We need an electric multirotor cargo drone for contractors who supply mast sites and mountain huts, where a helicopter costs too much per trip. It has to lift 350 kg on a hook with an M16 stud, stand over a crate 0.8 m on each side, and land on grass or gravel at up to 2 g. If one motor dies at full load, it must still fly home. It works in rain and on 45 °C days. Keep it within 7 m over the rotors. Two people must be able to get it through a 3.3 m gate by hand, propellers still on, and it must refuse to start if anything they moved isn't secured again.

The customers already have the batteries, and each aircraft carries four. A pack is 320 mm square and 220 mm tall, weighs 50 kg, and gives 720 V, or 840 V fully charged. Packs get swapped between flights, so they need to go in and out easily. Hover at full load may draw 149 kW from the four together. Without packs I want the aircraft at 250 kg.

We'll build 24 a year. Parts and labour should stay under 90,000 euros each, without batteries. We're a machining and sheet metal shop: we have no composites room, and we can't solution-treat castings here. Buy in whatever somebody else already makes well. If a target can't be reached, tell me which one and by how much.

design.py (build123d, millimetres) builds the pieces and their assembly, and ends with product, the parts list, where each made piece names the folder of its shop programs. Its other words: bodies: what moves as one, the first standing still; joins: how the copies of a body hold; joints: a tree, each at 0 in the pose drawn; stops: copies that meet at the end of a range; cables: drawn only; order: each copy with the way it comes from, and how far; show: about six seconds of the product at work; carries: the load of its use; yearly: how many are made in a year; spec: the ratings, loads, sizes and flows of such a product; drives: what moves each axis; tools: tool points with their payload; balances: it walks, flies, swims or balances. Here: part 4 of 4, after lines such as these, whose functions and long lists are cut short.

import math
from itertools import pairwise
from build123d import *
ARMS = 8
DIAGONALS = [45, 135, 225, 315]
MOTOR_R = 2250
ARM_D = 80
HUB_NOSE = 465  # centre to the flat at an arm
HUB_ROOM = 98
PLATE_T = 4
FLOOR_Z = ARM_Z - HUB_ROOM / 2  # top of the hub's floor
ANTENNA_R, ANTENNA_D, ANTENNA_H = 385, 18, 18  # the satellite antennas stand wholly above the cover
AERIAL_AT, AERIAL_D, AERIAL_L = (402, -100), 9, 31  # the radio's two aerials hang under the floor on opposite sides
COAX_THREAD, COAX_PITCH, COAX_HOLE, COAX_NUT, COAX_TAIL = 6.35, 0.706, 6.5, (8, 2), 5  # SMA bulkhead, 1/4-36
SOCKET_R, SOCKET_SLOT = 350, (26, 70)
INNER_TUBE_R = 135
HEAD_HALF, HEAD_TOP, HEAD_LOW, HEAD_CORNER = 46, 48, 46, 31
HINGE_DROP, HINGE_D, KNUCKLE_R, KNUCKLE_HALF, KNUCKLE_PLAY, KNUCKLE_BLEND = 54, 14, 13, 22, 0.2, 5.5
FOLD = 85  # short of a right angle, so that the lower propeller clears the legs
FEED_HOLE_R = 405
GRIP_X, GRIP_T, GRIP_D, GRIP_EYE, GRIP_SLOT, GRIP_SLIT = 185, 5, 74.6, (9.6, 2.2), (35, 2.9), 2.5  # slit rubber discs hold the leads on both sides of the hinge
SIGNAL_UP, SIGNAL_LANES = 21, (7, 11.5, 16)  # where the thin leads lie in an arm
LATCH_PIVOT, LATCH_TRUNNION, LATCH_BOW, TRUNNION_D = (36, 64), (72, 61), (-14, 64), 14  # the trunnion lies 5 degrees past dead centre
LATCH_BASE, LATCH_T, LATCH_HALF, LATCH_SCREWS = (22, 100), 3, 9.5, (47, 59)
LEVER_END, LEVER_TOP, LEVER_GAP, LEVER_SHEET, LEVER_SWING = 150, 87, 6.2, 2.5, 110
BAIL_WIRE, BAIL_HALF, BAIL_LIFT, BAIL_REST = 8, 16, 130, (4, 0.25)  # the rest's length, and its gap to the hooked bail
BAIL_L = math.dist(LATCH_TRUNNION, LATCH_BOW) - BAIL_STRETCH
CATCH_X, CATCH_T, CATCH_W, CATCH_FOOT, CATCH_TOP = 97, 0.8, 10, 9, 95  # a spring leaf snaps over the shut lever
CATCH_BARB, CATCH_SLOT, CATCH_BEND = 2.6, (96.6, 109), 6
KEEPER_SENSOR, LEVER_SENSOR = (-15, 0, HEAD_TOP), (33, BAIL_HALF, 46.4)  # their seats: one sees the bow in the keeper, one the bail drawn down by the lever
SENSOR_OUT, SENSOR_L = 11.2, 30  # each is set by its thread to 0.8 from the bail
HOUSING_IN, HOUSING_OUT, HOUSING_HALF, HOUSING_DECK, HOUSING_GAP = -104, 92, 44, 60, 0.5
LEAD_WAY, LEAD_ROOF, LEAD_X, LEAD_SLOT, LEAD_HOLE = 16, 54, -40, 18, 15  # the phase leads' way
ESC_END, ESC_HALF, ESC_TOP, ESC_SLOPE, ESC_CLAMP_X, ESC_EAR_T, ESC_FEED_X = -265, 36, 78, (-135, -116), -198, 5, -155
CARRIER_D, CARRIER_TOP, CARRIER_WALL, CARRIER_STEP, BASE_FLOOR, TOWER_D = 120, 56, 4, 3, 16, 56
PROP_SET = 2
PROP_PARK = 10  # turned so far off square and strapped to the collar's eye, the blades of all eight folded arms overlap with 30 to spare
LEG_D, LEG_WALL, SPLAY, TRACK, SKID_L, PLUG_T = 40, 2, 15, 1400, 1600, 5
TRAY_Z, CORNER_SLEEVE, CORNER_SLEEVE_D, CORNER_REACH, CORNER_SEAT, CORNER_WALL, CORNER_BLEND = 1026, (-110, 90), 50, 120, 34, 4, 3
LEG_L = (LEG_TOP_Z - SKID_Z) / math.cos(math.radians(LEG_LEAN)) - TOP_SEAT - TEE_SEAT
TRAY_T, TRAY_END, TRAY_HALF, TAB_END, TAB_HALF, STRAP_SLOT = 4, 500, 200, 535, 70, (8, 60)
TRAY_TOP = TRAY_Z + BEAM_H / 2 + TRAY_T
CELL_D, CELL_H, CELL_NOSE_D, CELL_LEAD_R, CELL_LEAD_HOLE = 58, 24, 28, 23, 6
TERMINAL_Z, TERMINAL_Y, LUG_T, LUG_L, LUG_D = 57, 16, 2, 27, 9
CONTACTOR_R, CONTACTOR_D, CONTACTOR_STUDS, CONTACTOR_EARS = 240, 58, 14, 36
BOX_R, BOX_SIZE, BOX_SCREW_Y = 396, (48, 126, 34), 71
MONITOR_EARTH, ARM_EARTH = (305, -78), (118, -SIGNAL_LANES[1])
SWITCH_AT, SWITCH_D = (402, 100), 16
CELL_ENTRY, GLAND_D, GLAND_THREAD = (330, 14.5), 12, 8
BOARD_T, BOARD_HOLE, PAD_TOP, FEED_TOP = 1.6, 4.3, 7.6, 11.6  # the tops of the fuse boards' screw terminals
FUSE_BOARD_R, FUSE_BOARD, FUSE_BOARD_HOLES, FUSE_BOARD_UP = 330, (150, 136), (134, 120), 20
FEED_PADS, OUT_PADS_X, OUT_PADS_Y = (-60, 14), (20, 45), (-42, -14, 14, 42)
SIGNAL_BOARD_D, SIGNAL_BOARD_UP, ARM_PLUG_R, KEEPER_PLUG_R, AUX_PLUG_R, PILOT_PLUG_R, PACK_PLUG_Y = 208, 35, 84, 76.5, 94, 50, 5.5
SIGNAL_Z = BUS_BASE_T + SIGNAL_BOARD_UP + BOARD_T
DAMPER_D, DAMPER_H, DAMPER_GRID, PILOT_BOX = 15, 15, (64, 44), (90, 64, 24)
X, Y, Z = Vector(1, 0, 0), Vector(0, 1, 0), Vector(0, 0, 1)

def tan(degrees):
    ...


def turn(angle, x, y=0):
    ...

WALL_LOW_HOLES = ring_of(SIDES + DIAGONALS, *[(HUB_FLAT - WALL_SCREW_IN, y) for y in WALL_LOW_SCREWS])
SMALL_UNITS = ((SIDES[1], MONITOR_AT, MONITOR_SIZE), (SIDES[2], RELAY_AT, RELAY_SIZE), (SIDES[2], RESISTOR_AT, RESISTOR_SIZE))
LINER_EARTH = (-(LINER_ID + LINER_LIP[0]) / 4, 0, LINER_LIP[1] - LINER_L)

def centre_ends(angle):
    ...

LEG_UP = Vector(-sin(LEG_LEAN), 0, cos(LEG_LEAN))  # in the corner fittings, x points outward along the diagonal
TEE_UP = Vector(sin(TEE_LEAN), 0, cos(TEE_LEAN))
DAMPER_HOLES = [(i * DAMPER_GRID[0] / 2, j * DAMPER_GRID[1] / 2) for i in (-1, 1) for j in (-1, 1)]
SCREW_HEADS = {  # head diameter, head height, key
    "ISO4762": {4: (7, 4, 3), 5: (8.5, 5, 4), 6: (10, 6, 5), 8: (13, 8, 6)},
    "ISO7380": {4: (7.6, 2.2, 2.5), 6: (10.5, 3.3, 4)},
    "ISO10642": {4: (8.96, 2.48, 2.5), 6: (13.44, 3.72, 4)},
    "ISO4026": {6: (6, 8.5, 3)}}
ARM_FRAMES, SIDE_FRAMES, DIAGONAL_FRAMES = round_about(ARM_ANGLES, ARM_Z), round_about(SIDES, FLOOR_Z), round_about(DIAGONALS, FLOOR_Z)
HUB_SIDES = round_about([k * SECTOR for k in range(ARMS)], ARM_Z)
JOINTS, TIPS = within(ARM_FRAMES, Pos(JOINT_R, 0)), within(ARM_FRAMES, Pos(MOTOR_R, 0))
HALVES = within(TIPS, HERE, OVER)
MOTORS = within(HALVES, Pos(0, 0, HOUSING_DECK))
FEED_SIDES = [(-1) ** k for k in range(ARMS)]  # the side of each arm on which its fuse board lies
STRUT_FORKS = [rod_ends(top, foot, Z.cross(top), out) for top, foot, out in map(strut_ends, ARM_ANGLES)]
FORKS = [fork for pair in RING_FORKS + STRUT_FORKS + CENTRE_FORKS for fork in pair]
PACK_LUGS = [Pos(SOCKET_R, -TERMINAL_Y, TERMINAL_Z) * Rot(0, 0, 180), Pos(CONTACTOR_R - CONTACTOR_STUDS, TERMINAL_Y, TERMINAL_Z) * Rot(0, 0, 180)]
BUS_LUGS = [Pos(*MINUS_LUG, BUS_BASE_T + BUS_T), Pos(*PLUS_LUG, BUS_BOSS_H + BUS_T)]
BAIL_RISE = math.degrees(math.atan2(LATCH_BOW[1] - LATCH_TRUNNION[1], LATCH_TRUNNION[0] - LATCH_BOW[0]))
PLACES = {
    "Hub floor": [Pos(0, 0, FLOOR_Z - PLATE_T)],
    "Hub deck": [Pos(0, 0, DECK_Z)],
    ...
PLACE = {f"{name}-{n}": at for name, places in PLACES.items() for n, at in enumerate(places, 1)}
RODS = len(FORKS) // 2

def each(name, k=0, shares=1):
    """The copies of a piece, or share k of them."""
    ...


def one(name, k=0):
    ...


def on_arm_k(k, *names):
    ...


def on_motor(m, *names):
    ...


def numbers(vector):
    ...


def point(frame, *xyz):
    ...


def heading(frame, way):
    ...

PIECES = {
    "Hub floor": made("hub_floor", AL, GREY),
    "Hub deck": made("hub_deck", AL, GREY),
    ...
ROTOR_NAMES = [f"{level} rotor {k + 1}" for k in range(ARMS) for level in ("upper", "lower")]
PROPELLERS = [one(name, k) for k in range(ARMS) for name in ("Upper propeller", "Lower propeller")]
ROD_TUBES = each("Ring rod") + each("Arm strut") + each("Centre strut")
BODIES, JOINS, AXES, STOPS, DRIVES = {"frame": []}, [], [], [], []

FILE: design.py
for k, joint in enumerate(JOINTS):
    arm, fold, lever, bail, catch = (f"{word} {k + 1}" for word in ("arm", "fold", "lever", "bail", "catch"))
    BODIES[arm] = [*on_arm_k(k, "Outer sleeve", "Hinge bush", "Latch base", "Latch screw", "Dowel screw", "Outer tube", "Collar", "Controller clamp", "Liner", "Housing half", "Tip cover", "Tip light",
                             "Controller", "Outer grommet", "Motor base", "Stator", "Bearing outer", "Housing screw", "Liner screw", "Controller screw", "Cover screw", "Motor screw"),
                   one("Latch sensor", 2 * k + 1), one("Earth screw", k), *on_arm_k(k, "Sleeve pinch screw")[1:], one("Clamp pinch screw", 2 * ARMS + k), one("Cable grip", 2 * k + 1)]
    BODIES[lever], BODIES[bail], BODIES[catch] = ([one(name, k)] for name in ("Latch lever", "Latch bail", "Latch catch"))
    for tube_name, how, names in (("Inner tube", "glue", ["Inner sleeve"]), ("Inner tube", "clamp", ["Root clamp", "Rim clamp"]), ("Inner tube", "snap", ["Inner grommet"]),
                                  ("Outer tube", "glue", ["Outer sleeve", "Liner"]), ("Outer tube", "clamp", ["Collar", "Controller clamp", "Housing half"]), ("Outer tube", "snap", ["Outer grommet"]),
                                  ("Outer sleeve", "press", ["Hinge bush"])):
        JOINS += [[copy, one(tube_name, k), how] for copy in on_arm_k(k, *names)]
    JOINS += [[grip, one(tube_name, k), "press"] for grip, tube_name in zip(on_arm_k(k, "Cable grip"), ("Inner tube", "Outer tube"))]
    latched = [one("Latch bail", k), one("Keeper", k)]
    hinge = lambda name, on, moves, x, z, way: {"name": name, "type": "hinge", "on": on, "moves": moves, "at": numbers(point(joint, x, 0, z)), "axis": heading(joint, way)}
    AXES += [{**hinge(fold, "frame", arm, 0, -HINGE_DROP, Y), "range": [0, FOLD], "holds_by": latched, "after": {lever: 60, bail: BAIL_LIFT}},
             {**hinge(lever, arm, lever, *LATCH_PIVOT, -Y), "range": [0, LEVER_SWING], "holds_by": [one("Latch catch", k), one("Latch lever", k)], "after": {catch: CATCH_BEND, bail: BAIL_LIFT}},
             {**hinge(bail, lever, bail, *LATCH_TRUNNION, Y), "slack": True},
             {**hinge(catch, arm, catch, CATCH_X + CATCH_T, HEAD_TOP + LATCH_T, Y), "range": [0, CATCH_BEND], "flexes": one("Latch catch", k)}]
    STOPS += [{"joint": fold, "at": end, "between": [one("Outer sleeve", k), one("Inner sleeve", k)]} for end in (0, FOLD)]
for m, (name, motor) in enumerate(zip(ROTOR_NAMES, MOTORS)):
    BODIES[name] = [*on_motor(m, "Motor shaft", "Bearing inner", "Bearing spacer", "Shaft nut", "Bell", "Magnet ring", "Bell screw", "Propeller screw"), PROPELLERS[m]]
    for seat, how, held in (("Motor base", "glue", "Stator"), ("Bell", "glue", "Magnet ring"), ("Motor base", "press", "Bearing outer")):
        JOINS += [[copy, one(seat, m), how] for copy in on_motor(m, held)]
    AXES.append({"name": name, "type": "hinge", "on": f"arm {m // 2 + 1}", "moves": name, "at": numbers(motor.position), "axis": heading(motor, -Z)})
    rated, peak, rpm = ((55, 90, 2919), (55, 81, 2881))[m % 2]
    DRIVES.append({"joint": name, "by": on_motor(m, "Stator", "Magnet ring"), "rated": rated, "peak": peak, "speed": 6 * rpm})
for c in range(len(DIAGONALS)):
    JOINS += [[one(name, c), one("Leg", c), "glue"] for name in ("Leg socket", "Tray corner", "Brace corner")]
    JOINS += [[one(corner, c), one(bar, side % 4), "glue"] for corner, bar in (("Tray corner", "Tray beam"), ("Brace corner", "Brace")) for side in (c, c + 1)]
    JOINS += [[one("Skid tee", c), one("Leg", c), "clamp"], [one("Skid plug", c), one("Skid", c // 2), "press"]]
    JOINS += [[one("Skid pin", c), pinned, "press"] for pinned in (one("Skid tee", c), one("Skid", c in (1, 2)))]
    JOINS += [[pin, one(pinned, c), "press"] for pin, corner in zip(each("Leg pin")[c::4], ("Brace corner", "Tray corner")) for pinned in (corner, "Leg")]
GASKETS = each("Window gasket") + each("Well gasket")
JOINS += [[gasket, "Hub deck-1", "glue"] for gasket in GASKETS]


# ---------------------------------------------------------------- order of assembly
def fit(copies, way=Z, travel=60):
    """Steps that bring each copy from that way in its own axes; those that come from the same side share a step."""
    sides = {}
    for copy in copies:
        sides.setdefault(tuple(heading(PLACE[copy], way)), []).append(copy)
    return [{"put": together, "from": list(side), "travel": travel} for side, together in sides.items()]


def start(copy):
    return [{"put": [copy]}]


def group(name, steps, side, travel):
    """What is built aside, and then brought from that side."""
    return [{"group": name, "steps": steps}, {"put": ["@" + name], "from": numbers(side), "travel": travel}]


def square_frame(bar, corner):
    """Two bars get their corners, and are pushed together over the other two."""
    ends = lambda first, second: [{"put": [one(corner, c)], "from": [0, way, 0], "travel": CORNER_REACH} for c, way in ((first, 1), (second, -1))]
    return [*start(one(bar, 0)), *ends(0, 3), {"put": [one(bar, 1), one(bar, 3)], "from": [-1, 0, 0], "travel": CORNER_REACH},
            *group(bar.lower() + " with corners", start(one(bar, 2)) + ends(1, 2), -X, CORNER_REACH)]


def pinned_rod(i, side):
    ends = [step for n in (2 * i, 2 * i + 1) for step in group(f"rod end {n + 1}", start(one("Fork", n)) + fit([one("Jam nut", n)], -Z, 40), heading(FORKS[n], -X), 40)]
    return group(f"rod {i + 1}", start(ROD_TUBES[i]) + ends, side, 40)


def bolts(ends, travel):
    return [step for name in ("Rod bolt", "Rod washer", "Rod nut") for step in fit([one(name, n) for n in ends], Z, travel)]


def motor_steps(m):
    """A motor is built and balanced on the bench; its shaft is in the upper bearing before the magnets reach the stator."""
    inner, outer = on_motor(m, "Bearing inner"), on_motor(m, "Bearing outer")
    up = heading(MOTORS[m], Z)
    bell = [*start(one("Bell", m)), *fit(on_motor(m, "Motor shaft"), -Z, 80), *fit(on_motor(m, "Bell screw")), *fit(on_motor(m, "Magnet ring"), -Z, 80)]
    motor = [*start(one("Motor base", m)), *fit([inner[0], outer[0]], -Z), *fit(on_motor(m, "Bearing spacer")), *fit([inner[1], outer[1]]), *fit(on_motor(m, "Stator")),
             *group(f"bell {m + 1}", bell, up, 75), *fit(on_motor(m, "Shaft nut"), -Z)]
    return [*group(f"motor {m + 1}", motor, up, 20), *fit(on_motor(m, "Motor screw"), Z, 100)]


def outer_arm_steps(k):
    put = lambda name, *how: fit(on_arm_k(k, name), *how)
    sleeve = start(one("Outer sleeve", k)) + put("Hinge bush")
    boom = start(one("Outer tube", k)) + fit([one("Cable grip", 2 * k + 1)], -Z, GRIP_X)
    return [*sleeve, *group(f"boom {k + 1}", boom, heading(JOINTS[k], X), 100), *put("Dowel screw"), *put("Collar", X, 560), *put("Controller clamp", X, 340), *fit(on_arm_k(k, "Sleeve pinch screw")[1:]),
            *fit([one("Clamp pinch screw", 2 * ARMS + k)], Z, 70), *put("Outer grommet"), *put("Liner", Z, 70), *put("Housing half"), *put("Liner screw"), *put("Housing screw", Z, 80),
            *fit([one("Earth screw", k)], Z, 80), *put("Controller"), *put("Controller screw"), *group(f"tip {k + 1}", start(one("Tip cover", k)) + put("Tip light", -Z), heading(TIPS[k], X), 30), *put("Cover screw"),
            *motor_steps(2 * k), *motor_steps(2 * k + 1), *fit([one("Latch sensor", 2 * k + 1)])]

def inner_arm_steps(k):
    put = lambda name, *how: fit(on_arm_k(k, name), *how)
    return [*start(one("Inner tube", k)), *fit([one("Cable grip", 2 * k)], Z, GRIP_X), *put("Inner sleeve", X, 100),
            *fit(on_arm_k(k, "Sleeve pinch screw")[:1]), *fit([one("Latch sensor", 2 * k)]), *put("Keeper"), *put("Keeper screw")]


def gear_order():
    centre = range(2 * ARMS, RODS)
    steps = [*square_frame("Tray beam", "Tray corner"), *fit(each("Tray floor"), Z, 150), *fit(each("Tray screw")), *fit(each("Load cell")), *fit(each("Hook block")), *fit(each("Hook screw") + each("Cell screw")),
             *fit(each("Lattice wall"), Z, 150), *fit(each("Lattice screw"), Z, 150),
             *group("brace frame", square_frame("Brace", "Brace corner") + fit(["Leg-1"], X, 700), heading(PLACE["Leg-1"], -X), 700), *fit(each("Leg")[1:], -X, LEG_L + 50),
             *fit(each("Leg pin")), *fit(each("Skid tee"), -TEE_UP, 100), *fit(each("Tee knob")), *fit(each("Skid"), X, SKID_L), *fit(each("Skid pin")), *fit(each("Skid plug"))]
    for i in centre:
        steps += pinned_rod(i, heading(FORKS[2 * i], -X))
    return [*steps, *fit(each("Leg socket"), LEG_UP, 100), *bolts([n for i in centre for n in (2 * i, 2 * i + 1)], 50)]


def hub_order():
    floor = [*start("Hub floor-1"), *fit(each("Leg bearer")), *fit(each("Root clamp") + each("Rim clamp")), *fit(each("Clamp screw", 0, 2)), *fit(each("Hub wall"), Z, 110),
             *fit(each("Wall screw")[:len(WALL_LOW_HOLES)]), *fit(each("Lead gland") + each("Ground switch"), -Z), *fit(each("Radio aerial")),
             *fit(each("Gland nut") + each("Switch nut") + each("Coax nut", 0, 2) + each("Earth screw")[ARMS:])]
    pilot = [*start("Flight controller-1"), *fit(each("Damper"), -Z), *fit(each("Signal board"), -Z), *fit(each("Board screw")[:len(DAMPER_HOLES)])]
    units = ("Pack socket", "Contactor", "Converter", "Backup battery", "Radio", "Insulation monitor", "Precharge relay", "Precharge resistor", "Bus insulator", "Short standoff")
    return [*group("hub", floor, Z, 40), *fit(each("Leg screw") + each("Bearer screw"), Z, 110),
            *fit([copy for name in units for copy in each(name)], Z, 110),
            *fit(each("Unit screw") + each("Insulator screw") + each("Plus plate") + each("Minus plate") + each("Long standoff") + each("Fuse board"), Z, 110),
            *fit(each("Bus screw") + each("Main fuse") + each("Cable lug"), Z, 110), *fit(each("Terminal screw"), Z, 110),
            *group("avionics", pilot, Z, 60), *fit(each("Board screw")[len(DAMPER_HOLES):], Z, 110)]


def arms_order():
    steps = []  # the clamps' screws stay loose until a tube has lined both clamps up
    for k, arm in enumerate(ARM_FRAMES):
        steps += group(f"inner arm {k + 1}", inner_arm_steps(k), heading(arm, X), HUB_NOSE - INNER_TUBE_R + 10)
    steps += fit(each("Root screw")) + fit(each("Clamp pinch screw")[:2 * ARMS], Z, 70) + fit(each("Inner grommet"), Z, 12)
    for k in range(ARMS):
        steps += pinned_rod(k, heading(HUB_SIDES[(k + 1) % ARMS], X))
        top = STRUT_FORKS[k][0]
        steps += pinned_rod(ARMS + k, heading(top, Y if heading(top, Y)[2] < 0 else -Y))
    steps += fit(each("Tray pin"), X, 100) + fit(each("Tray pin screw"), Z, 62) + bolts(range(4 * ARMS), 34)
    for k, arm in enumerate(ARM_FRAMES):
        steps += group(f"outer arm {k + 1}", outer_arm_steps(k), heading(arm, X), 60) + fit(on_arm_k(k, "Hinge pin"), Z, 120) + fit(on_arm_k(k, "Hinge nut"), Z, 20)
        steps += [{"put": on_arm_k(k, "Latch base", "Latch lever", "Latch bail", "Latch catch"), "path": [heading(arm, -6 * X), [0, 0, 40]]}, *fit(on_arm_k(k, "Latch screw"))]
    return steps


ORDER = [*gear_order(), *hub_order(), *arms_order(), *fit(each("Hub deck")), *fit(GASKETS), *group("cover", start("Hub cover-1") + fit(each("Antenna")) + fit(each("Coax nut", 1, 2)), Z, 30),
         *fit(each("Centre panel") + each("Hatch")), *fit(each("Clamp screw", 1, 2) + each("Wall screw")[len(WALL_LOW_HOLES):] + each("Hatch screw")), *fit(each("Upper propeller")), *fit(each("Lower propeller"), -Z), *fit(each("Propeller screw"))]


# ---------------------------------------------------------------- cables
CABLE_BEND = 3.4  # radius, in diameters
POWER_WAVE = [(172, 0), (150, -24), (102, 26), (54, -20)]  # x and z between each grip and the hinge; the fold draws this slack out
SIGNAL_WAVE = [(172, SIGNAL_UP), (135, -22), (95, 24), (54, -16)]
SENSOR_LOOP = (70, 8)
FEED_D, POWER_D, PHASE_D, SIGNAL_D, PAIR = 9, 4.5, 4, 3, 2.6
RED, DARK, ORANGE, BLUE, GREEN = "red rubber", "black rubber", "orange rubber", "#3a5a8c rubber", "#5f8f2f rubber"


def run(body, frame, *corners):
    return [(body, point(frame, *corner)) for corner in corners]


def cable(d, finish, corners):
    """Straight runs from corner to corner, with a bend at each."""
    ways = [(b - a).normalized() for (_, a), (_, b) in pairwise(corners)]
    through = [(*corners[0], ways[0])]
    for (body, at), (before, after) in zip(corners[1:], pairwise(ways)):
        back = CABLE_BEND * d * tan(before.get_angle(after) / 2)
        through += [(body, at - before * back, before), (body, at + after * back, after)]
    return {"d": d, "finish": finish, "through": [[body, numbers(at), numbers(way)] for body, at, way in [*through, (*corners[-1], ways[-1])]]}


def wave(corners, side, y, up=0):
    """The corners of a lead that runs that far above a wave, from the grip to the hinge, on the inner (-1) or outer (1) side."""
    points = [Vector(x, y, z) for x, z in corners]
    normals = [Z, *[Y.cross(b - a).normalized() for a, b in pairwise(points)], Z]
    shifted = [point + (a + b) * (up / (1 + a.dot(b))) for point, (a, b) in zip(points, pairwise(normals))]
    return [(side * p.X, p.Y, p.Z) for p in shifted]


def arm_cables(k):
    arm, side, name = ARM_FRAMES[k], FEED_SIDES[k], f"arm {k + 1}"
    board, feed_x, under = PLACES["Fuse board"][k // 2], MOTOR_R + ESC_FEED_X, ARM_D / 2 + 3
    inside = lambda corners, *at: run("frame", JOINTS[k], *wave(corners, -1, *at))
    beyond = lambda corners, *at: run(name, JOINTS[k], *wave(corners, 1, *at)[::-1])
    rise = lambda r, y, z=SIGNAL_Z: run("frame", arm, (r, y, z - HUB_ROOM / 2), (r, y, SIGNAL_UP))
    signal = lambda y: inside(SIGNAL_WAVE, y) + beyond(SIGNAL_WAVE, y)
    near, middle, far = SIGNAL_LANES
    cables = []
    for level, pad_y, half in zip((1, -1), OUT_PADS_Y[2:], HALVES[2 * k:]):
        z = level * PAIR
        for pole, finish, pad_x in zip((-1, 1), (RED, DARK), OUT_PADS_X):
            y, entry = pole * side * PAIR, FEED_HOLE_R + pole * PAIR
            cables.append(cable(POWER_D, finish, run("frame", board, (pad_x, -side * pad_y, PAD_TOP), (pad_x, -side * pad_y, HUB_ROOM / 2 - FUSE_BOARD_UP + z))
                                + run("frame", arm, (entry, side * 75, z), (entry, y, z)) + inside(POWER_WAVE, y, z) + beyond(POWER_WAVE, y, z) + run(name, arm, (feed_x, y, z), (feed_x, y, level * under))))
        y = level * near
        cables.append(cable(SIGNAL_D, BLUE, rise(ARM_PLUG_R, y) + signal(y) + run(name, arm, (feed_x, y, SIGNAL_UP), (feed_x, y, level * under))))
        for y in (-PHASE_D - 0.1, 0, PHASE_D + 0.1):
            cables.append(cable(PHASE_D, ORANGE, run(name, half, (HOUSING_IN - 0.3, y, 46), (LEAD_X, y, 46), (LEAD_X, y, HOUSING_DECK + CARRIER_TOP + 0.5))))
    tail = lambda x, y, z: [(x, y, SENSOR_LOOP[1]), (x, y, z + SENSOR_OUT - SENSOR_L)]
    earth_x, head = HOUSING_OUT + LINER_EARTH[2], SCREW_HEADS["ISO4762"][4]
    return [*cables, cable(SIGNAL_D, BLUE, rise(ARM_PLUG_R, -far) + signal(-far) + run(name, TIPS[k], (HOUSING_IN, -far, SIGNAL_UP), (0, -middle, -6), (HOUSING_OUT, -middle, -6))),
            cable(SIGNAL_D, GREEN, rise(*ARM_EARTH, head[1]) + signal(-middle)
                  + run(name, TIPS[k], (HOUSING_IN, -middle, SIGNAL_UP), (0, 0, 8), (earth_x + head[1] / 2, 0, 8), (earth_x + head[1] / 2, 0, -LINER_EARTH[0] - head[0] / 2))),
            cable(SIGNAL_D, BLUE, rise(KEEPER_PLUG_R, middle) + run("frame", JOINTS[k], (-SIGNAL_WAVE[0][0], middle, SIGNAL_UP), (-SENSOR_LOOP[0], middle, SENSOR_LOOP[1]), *tail(*KEEPER_SENSOR))),
            cable(SIGNAL_D, BLUE, rise(ARM_PLUG_R, far) + inside(SIGNAL_WAVE, far) + run(name, JOINTS[k], (SENSOR_LOOP[0], far, SIGNAL_WAVE[-1][1]), (SENSOR_LOOP[0], far, SENSOR_LOOP[1]), *tail(*LEVER_SENSOR)))]


def hub_cables():
    crimp = lambda lug: tuple(point(lug, LUG_L - 13, 0, LUG_D / 2 + 1.2))
    minus, plus = map(crimp, BUS_LUGS)
    socket, contactor = map(crimp, PACK_LUGS)
    from_minus, from_plus = [minus, (112, *minus[1:]), (135, minus[1], 15), (188, minus[1], 15)], [plus, (158, *plus[1:])]  # between two root clamps
    down_to = lambda r, y, z: [(r, y, z), (r, y, SIGNAL_Z)]
    arch = lambda a, z, b: [a, (*a[:2], z), (*b[:2], z), b]
    box_z, pack_z, pilot_z, unit_z, coax_z = 70, 76, SIGNAL_Z + DAMPER_H + PILOT_BOX[2] / 2, 85, 91  # the levels on which the thin leads cross
    box_tops = (BOX_SIZE[2], BOX_SIZE[2] + 10, BOX_SIZE[2], BOX_SIZE[2] - 8)
    cables = []
    for frame, top in zip(SIDE_FRAMES, box_tops):
        cables += [cable(FEED_D, DARK, run("frame", frame, *from_minus, (215, -22, 15), (255, -22, 15), (300, *socket[1:]), socket)),
                   cable(FEED_D, RED, run("frame", frame, *from_plus, (184, *contactor[1:]), contactor)),
                   cable(SIGNAL_D, BLUE, run("frame", frame, *arch((CONTACTOR_R - 10, PACK_PLUG_Y, TERMINAL_Z - 3), pack_z, (ARM_PLUG_R, PACK_PLUG_Y, SIGNAL_Z)))),
                   cable(SIGNAL_D, BLUE, run("frame", frame, *arch((SOCKET_R, -PACK_PLUG_Y, TERMINAL_Z - 14), pack_z, (ARM_PLUG_R, -PACK_PLUG_Y, SIGNAL_Z)))),
                   cable(PHASE_D, DARK, run("frame", frame, *arch((BOX_R - 20, 0, top), box_z, (AUX_PLUG_R, 0, SIGNAL_Z))))]
    for frame in DIAGONAL_FRAMES:
        x, y, z = FUSE_BOARD_R + FEED_PADS[0], FEED_PADS[1], FUSE_BOARD_UP + FEED_TOP + FEED_D / 2
        for finish, begin, pole in ((DARK, from_minus, -1), (RED, from_plus, 1)):
            cables.append(cable(FEED_D, finish, run("frame", frame, *begin, (226, pole * y, z), (x, pole * y, z))))
    for frame in SIDE_FRAMES[::2]:
        cables += [cable(PHASE_D, ORANGE, run("frame", frame, (SOCKET_R + SOCKET_SLOT[0] / 2 - 0.5, 0, 15), (BOX_R - BOX_SIZE[0] / 2, 0, 15))),
                   cable(SIGNAL_D, DARK, run("frame", frame, (ANTENNA_R, 0, HUB_ROOM + PLATE_T - COAX_TAIL), (ANTENNA_R, 0, pilot_z), (PILOT_BOX[0] / 2, 0, pilot_z)))]
    lid = lambda at, size, dx, dy=0: (at[0] + dx, at[1] + dy, size[2])
    stud = lambda x, y=TERMINAL_Y: (x, y, TERMINAL_Z + LUG_T + SCREW_HEADS["ISO4762"][6][1])
    pack_side, bus_side = stud(CONTACTOR_R + CONTACTOR_STUDS), stud(CONTACTOR_R - CONTACTOR_STUDS)
    monitor, relay, resistor = (lambda *by, unit=unit: lid(*unit, *by) for _, *unit in SMALL_UNITS)
    for side, finish, corners in ((1, DARK, arch(monitor(22, 6), pilot_z, stud(SOCKET_R, -TERMINAL_Y))), (1, RED, arch(monitor(0), pilot_z, bus_side)),
                                  (1, GREEN, arch(monitor(18, -8), 40, (*MONITOR_EARTH, SCREW_HEADS["ISO4762"][4][1]))),
                                  (2, RED, arch(pack_side, pilot_z, resistor(-20))), (2, RED, arch(resistor(20), unit_z, relay(14))), (2, RED, arch(relay(0), coax_z, bus_side))):
        cables.append(cable(SIGNAL_D, finish, run("frame", SIDE_FRAMES[side], *corners)))
    for side, d, end in ((1, SIGNAL_D, monitor(-22)), (2, SIGNAL_D, relay(-14)), (3, PHASE_D, (*SWITCH_AT, 30 - PLATE_T))):
        cables.append(cable(d, BLUE, run("frame", SIDE_FRAMES[side], end, (*end[:2], unit_z), (200, 6, unit_z), (120, 6, unit_z)) + run("frame", DIAGONAL_FRAMES[side], *down_to(AUX_PLUG_R, 0, unit_z))))
    aerial, lane = (*AERIAL_AT, COAX_TAIL), [(300, -10, coax_z), (125, -10, coax_z)]
    cables += [cable(SIGNAL_D, DARK, run("frame", SIDE_FRAMES[3], *arch((BOX_R + 4, -50, box_tops[3]), 50, aerial))),
               cable(SIGNAL_D, DARK, run("frame", SIDE_FRAMES[3], (BOX_R - 12, -10, box_tops[3]), (BOX_R - 12, -10, coax_z), lane[1], (60, -60, coax_z), (-60, -60, coax_z))
                     + run("frame", SIDE_FRAMES[1], *lane[::-1], (*AERIAL_AT, coax_z), aerial))]
    top, foot = centre_ends(0)
    on_strut = lambda r: (r, CELL_ENTRY[1], foot.Z + (r - foot.X) * (top.Z - foot.Z) / (top.X - foot.X) - FLOOR_Z)
    cell = [(*turn(DIAGONALS[0], CELL_LEAD_R), TRAY_TOP - FLOOR_Z + z) for z in (CELL_H, 70)]
    return [*cables, cable(5, DARK, run("frame", SIDE_FRAMES[1], (PILOT_BOX[1] / 2, 0, pilot_z), *down_to(PILOT_PLUG_R, 0, pilot_z))),
            cable(SIGNAL_D, DARK, run("frame", DIAGONAL_FRAMES[0], *cell, on_strut(100), on_strut(CELL_ENTRY[0]), (*CELL_ENTRY, 13), (180, 0, 5), (118, 0, 5), (118, 0, 68), *down_to(AUX_PLUG_R, 0, 68)))]


# ---------------------------------------------------------------- show
PARKED = dict(zip(ROTOR_NAMES, [PROP_SET - PROP_PARK, PROP_PARK] * ARMS))


def latches(**angles):
    return {f"{word} {k + 1}": angle for k in range(ARMS) for word, angle in angles.items()}


def unlatching(lever):
    """The lever at that angle, and the bail turned so that its bow stays on the keeper's shelf."""
    high = LATCH_PIVOT[1] + turn(lever, LATCH_TRUNNION[0] - LATCH_PIVOT[0], LATCH_TRUNNION[1] - LATCH_PIVOT[1])[1] - LATCH_BOW[1]
    return {"move": latches(lever=lever, bail=round(lever - BAIL_RISE - math.degrees(math.asin(high / BAIL_L)), 1)), "seconds": 0.15}


SHOW = [{"move": latches(catch=CATCH_BEND) | PARKED, "seconds": 0.2}, unlatching(30), unlatching(60), {"move": latches(bail=BAIL_LIFT), "seconds": 0.3}, {"move": latches(fold=FOLD), "seconds": 1.2},
        {"move": latches(fold=0), "seconds": 1.2}, unlatching(60), unlatching(30), unlatching(0), {"move": latches(catch=0), "seconds": 0.1},
        {"light": True, "seconds": 0.2}, {"move": dict.fromkeys(ROTOR_NAMES, 1440), "seconds": 3, "steady": True}]

product = {
    "name": "Coaxial octocopter for 350 kg of cargo",
    "yearly": 24,
    "pieces": PIECES,
    "bodies": BODIES,
    "joins": JOINS,
    "joints": AXES,
    "stops": STOPS,
    "drives": DRIVES,
    "balances": True,
    "tools": [{"on": "Load cell-1", "at": [0, 0, TRAY_TOP - TRAY_T], "payload_kg": 350}],  # a hook or winch screws into the load cell
    "carries": [{"on": ["Load cell-1"], "newtons": 3430}],
    "order": ORDER,  # each finished loom gets its slit grips and is drawn in with them, before the controllers and the deck go on, which no step says
    # Rail 720 V, 840 V fully charged, 207 A in hover, 360 A continuous and 720 A for ten seconds: four packs plug into the pack sockets; each socket feeds the bus plates through a 200 A fuse, a contactor and two 25 mm2 leads.
    #   First the precharge relay and its 220 ohm bridge one contactor; the four close when the controllers report the voltage that every pack reports by its socket's signal lead.
    #   Two more 25 mm2 leads run to each of the four fuse boards, and from there a pair of 12 AWG with a 50 A fuse to each of the 16 controllers (25 A, 45 A peak).
    #   The rail floats; the insulation monitor measures both poles against its earth lead to the hub's floor, and reports a leak to the flight controller.
    #   A green lead bonds each arm's liner to that floor; bare seats and steel screws carry the bond on to its tubes, housing, controllers and motors.
    # Rail 24 V, 4 A: two 10 A converters, fed from two sockets ahead of the contactors, and the backup battery meet through diodes on the signal board, where every outlet has its own fuse.
    # Motors: each stator has three phase leads that plug into its own controller (22 A in hover, 32 A continuous, 52 A peak), which needs no encoder; the bells are the fans, and there are no brakes.
    #   Each controller, tip light and latch sensor has its own lead and locking plug, small enough for the grommets, so it comes off uncut.
    #   Pulses set the throttle; two CAN stars at 250 kbit/s, where stubs may be 11 m long and 55 m in all, back them up and bring the reports. The packs report on a third.
    # Sensors: the flight controller takes both satellite antennas by coax, and its heading from the 770 mm between them, so it has no compass.
    #   The radio has a coax to each of its two aerials. Radio, load cell, insulation monitor and latch sensors reach the flight controller through the signal board, which divides each sensor's output down to 3.3 V.
    #   An arm's two latch sensors are in series and give 24 V only when it is locked, so a broken lead blocks arming as an open latch does.
    # Stop: each contactor has its own fuse, pole of the ground switch and transistor. A pulse of the flight controller closes it, and its auxiliary contact then holds it, whatever that controller does.
    #   The ground switch cuts all drives, and so do the radio's two switching outputs together, from a distance. Closing the switch starts nothing.
    "cables": [*hub_cables(), *[lead for k in range(ARMS) for lead in arm_cables(k)]],
    "show": SHOW,
    "spec": {"grams": 250_000, "volts": 720, "watts": 149_000},
}
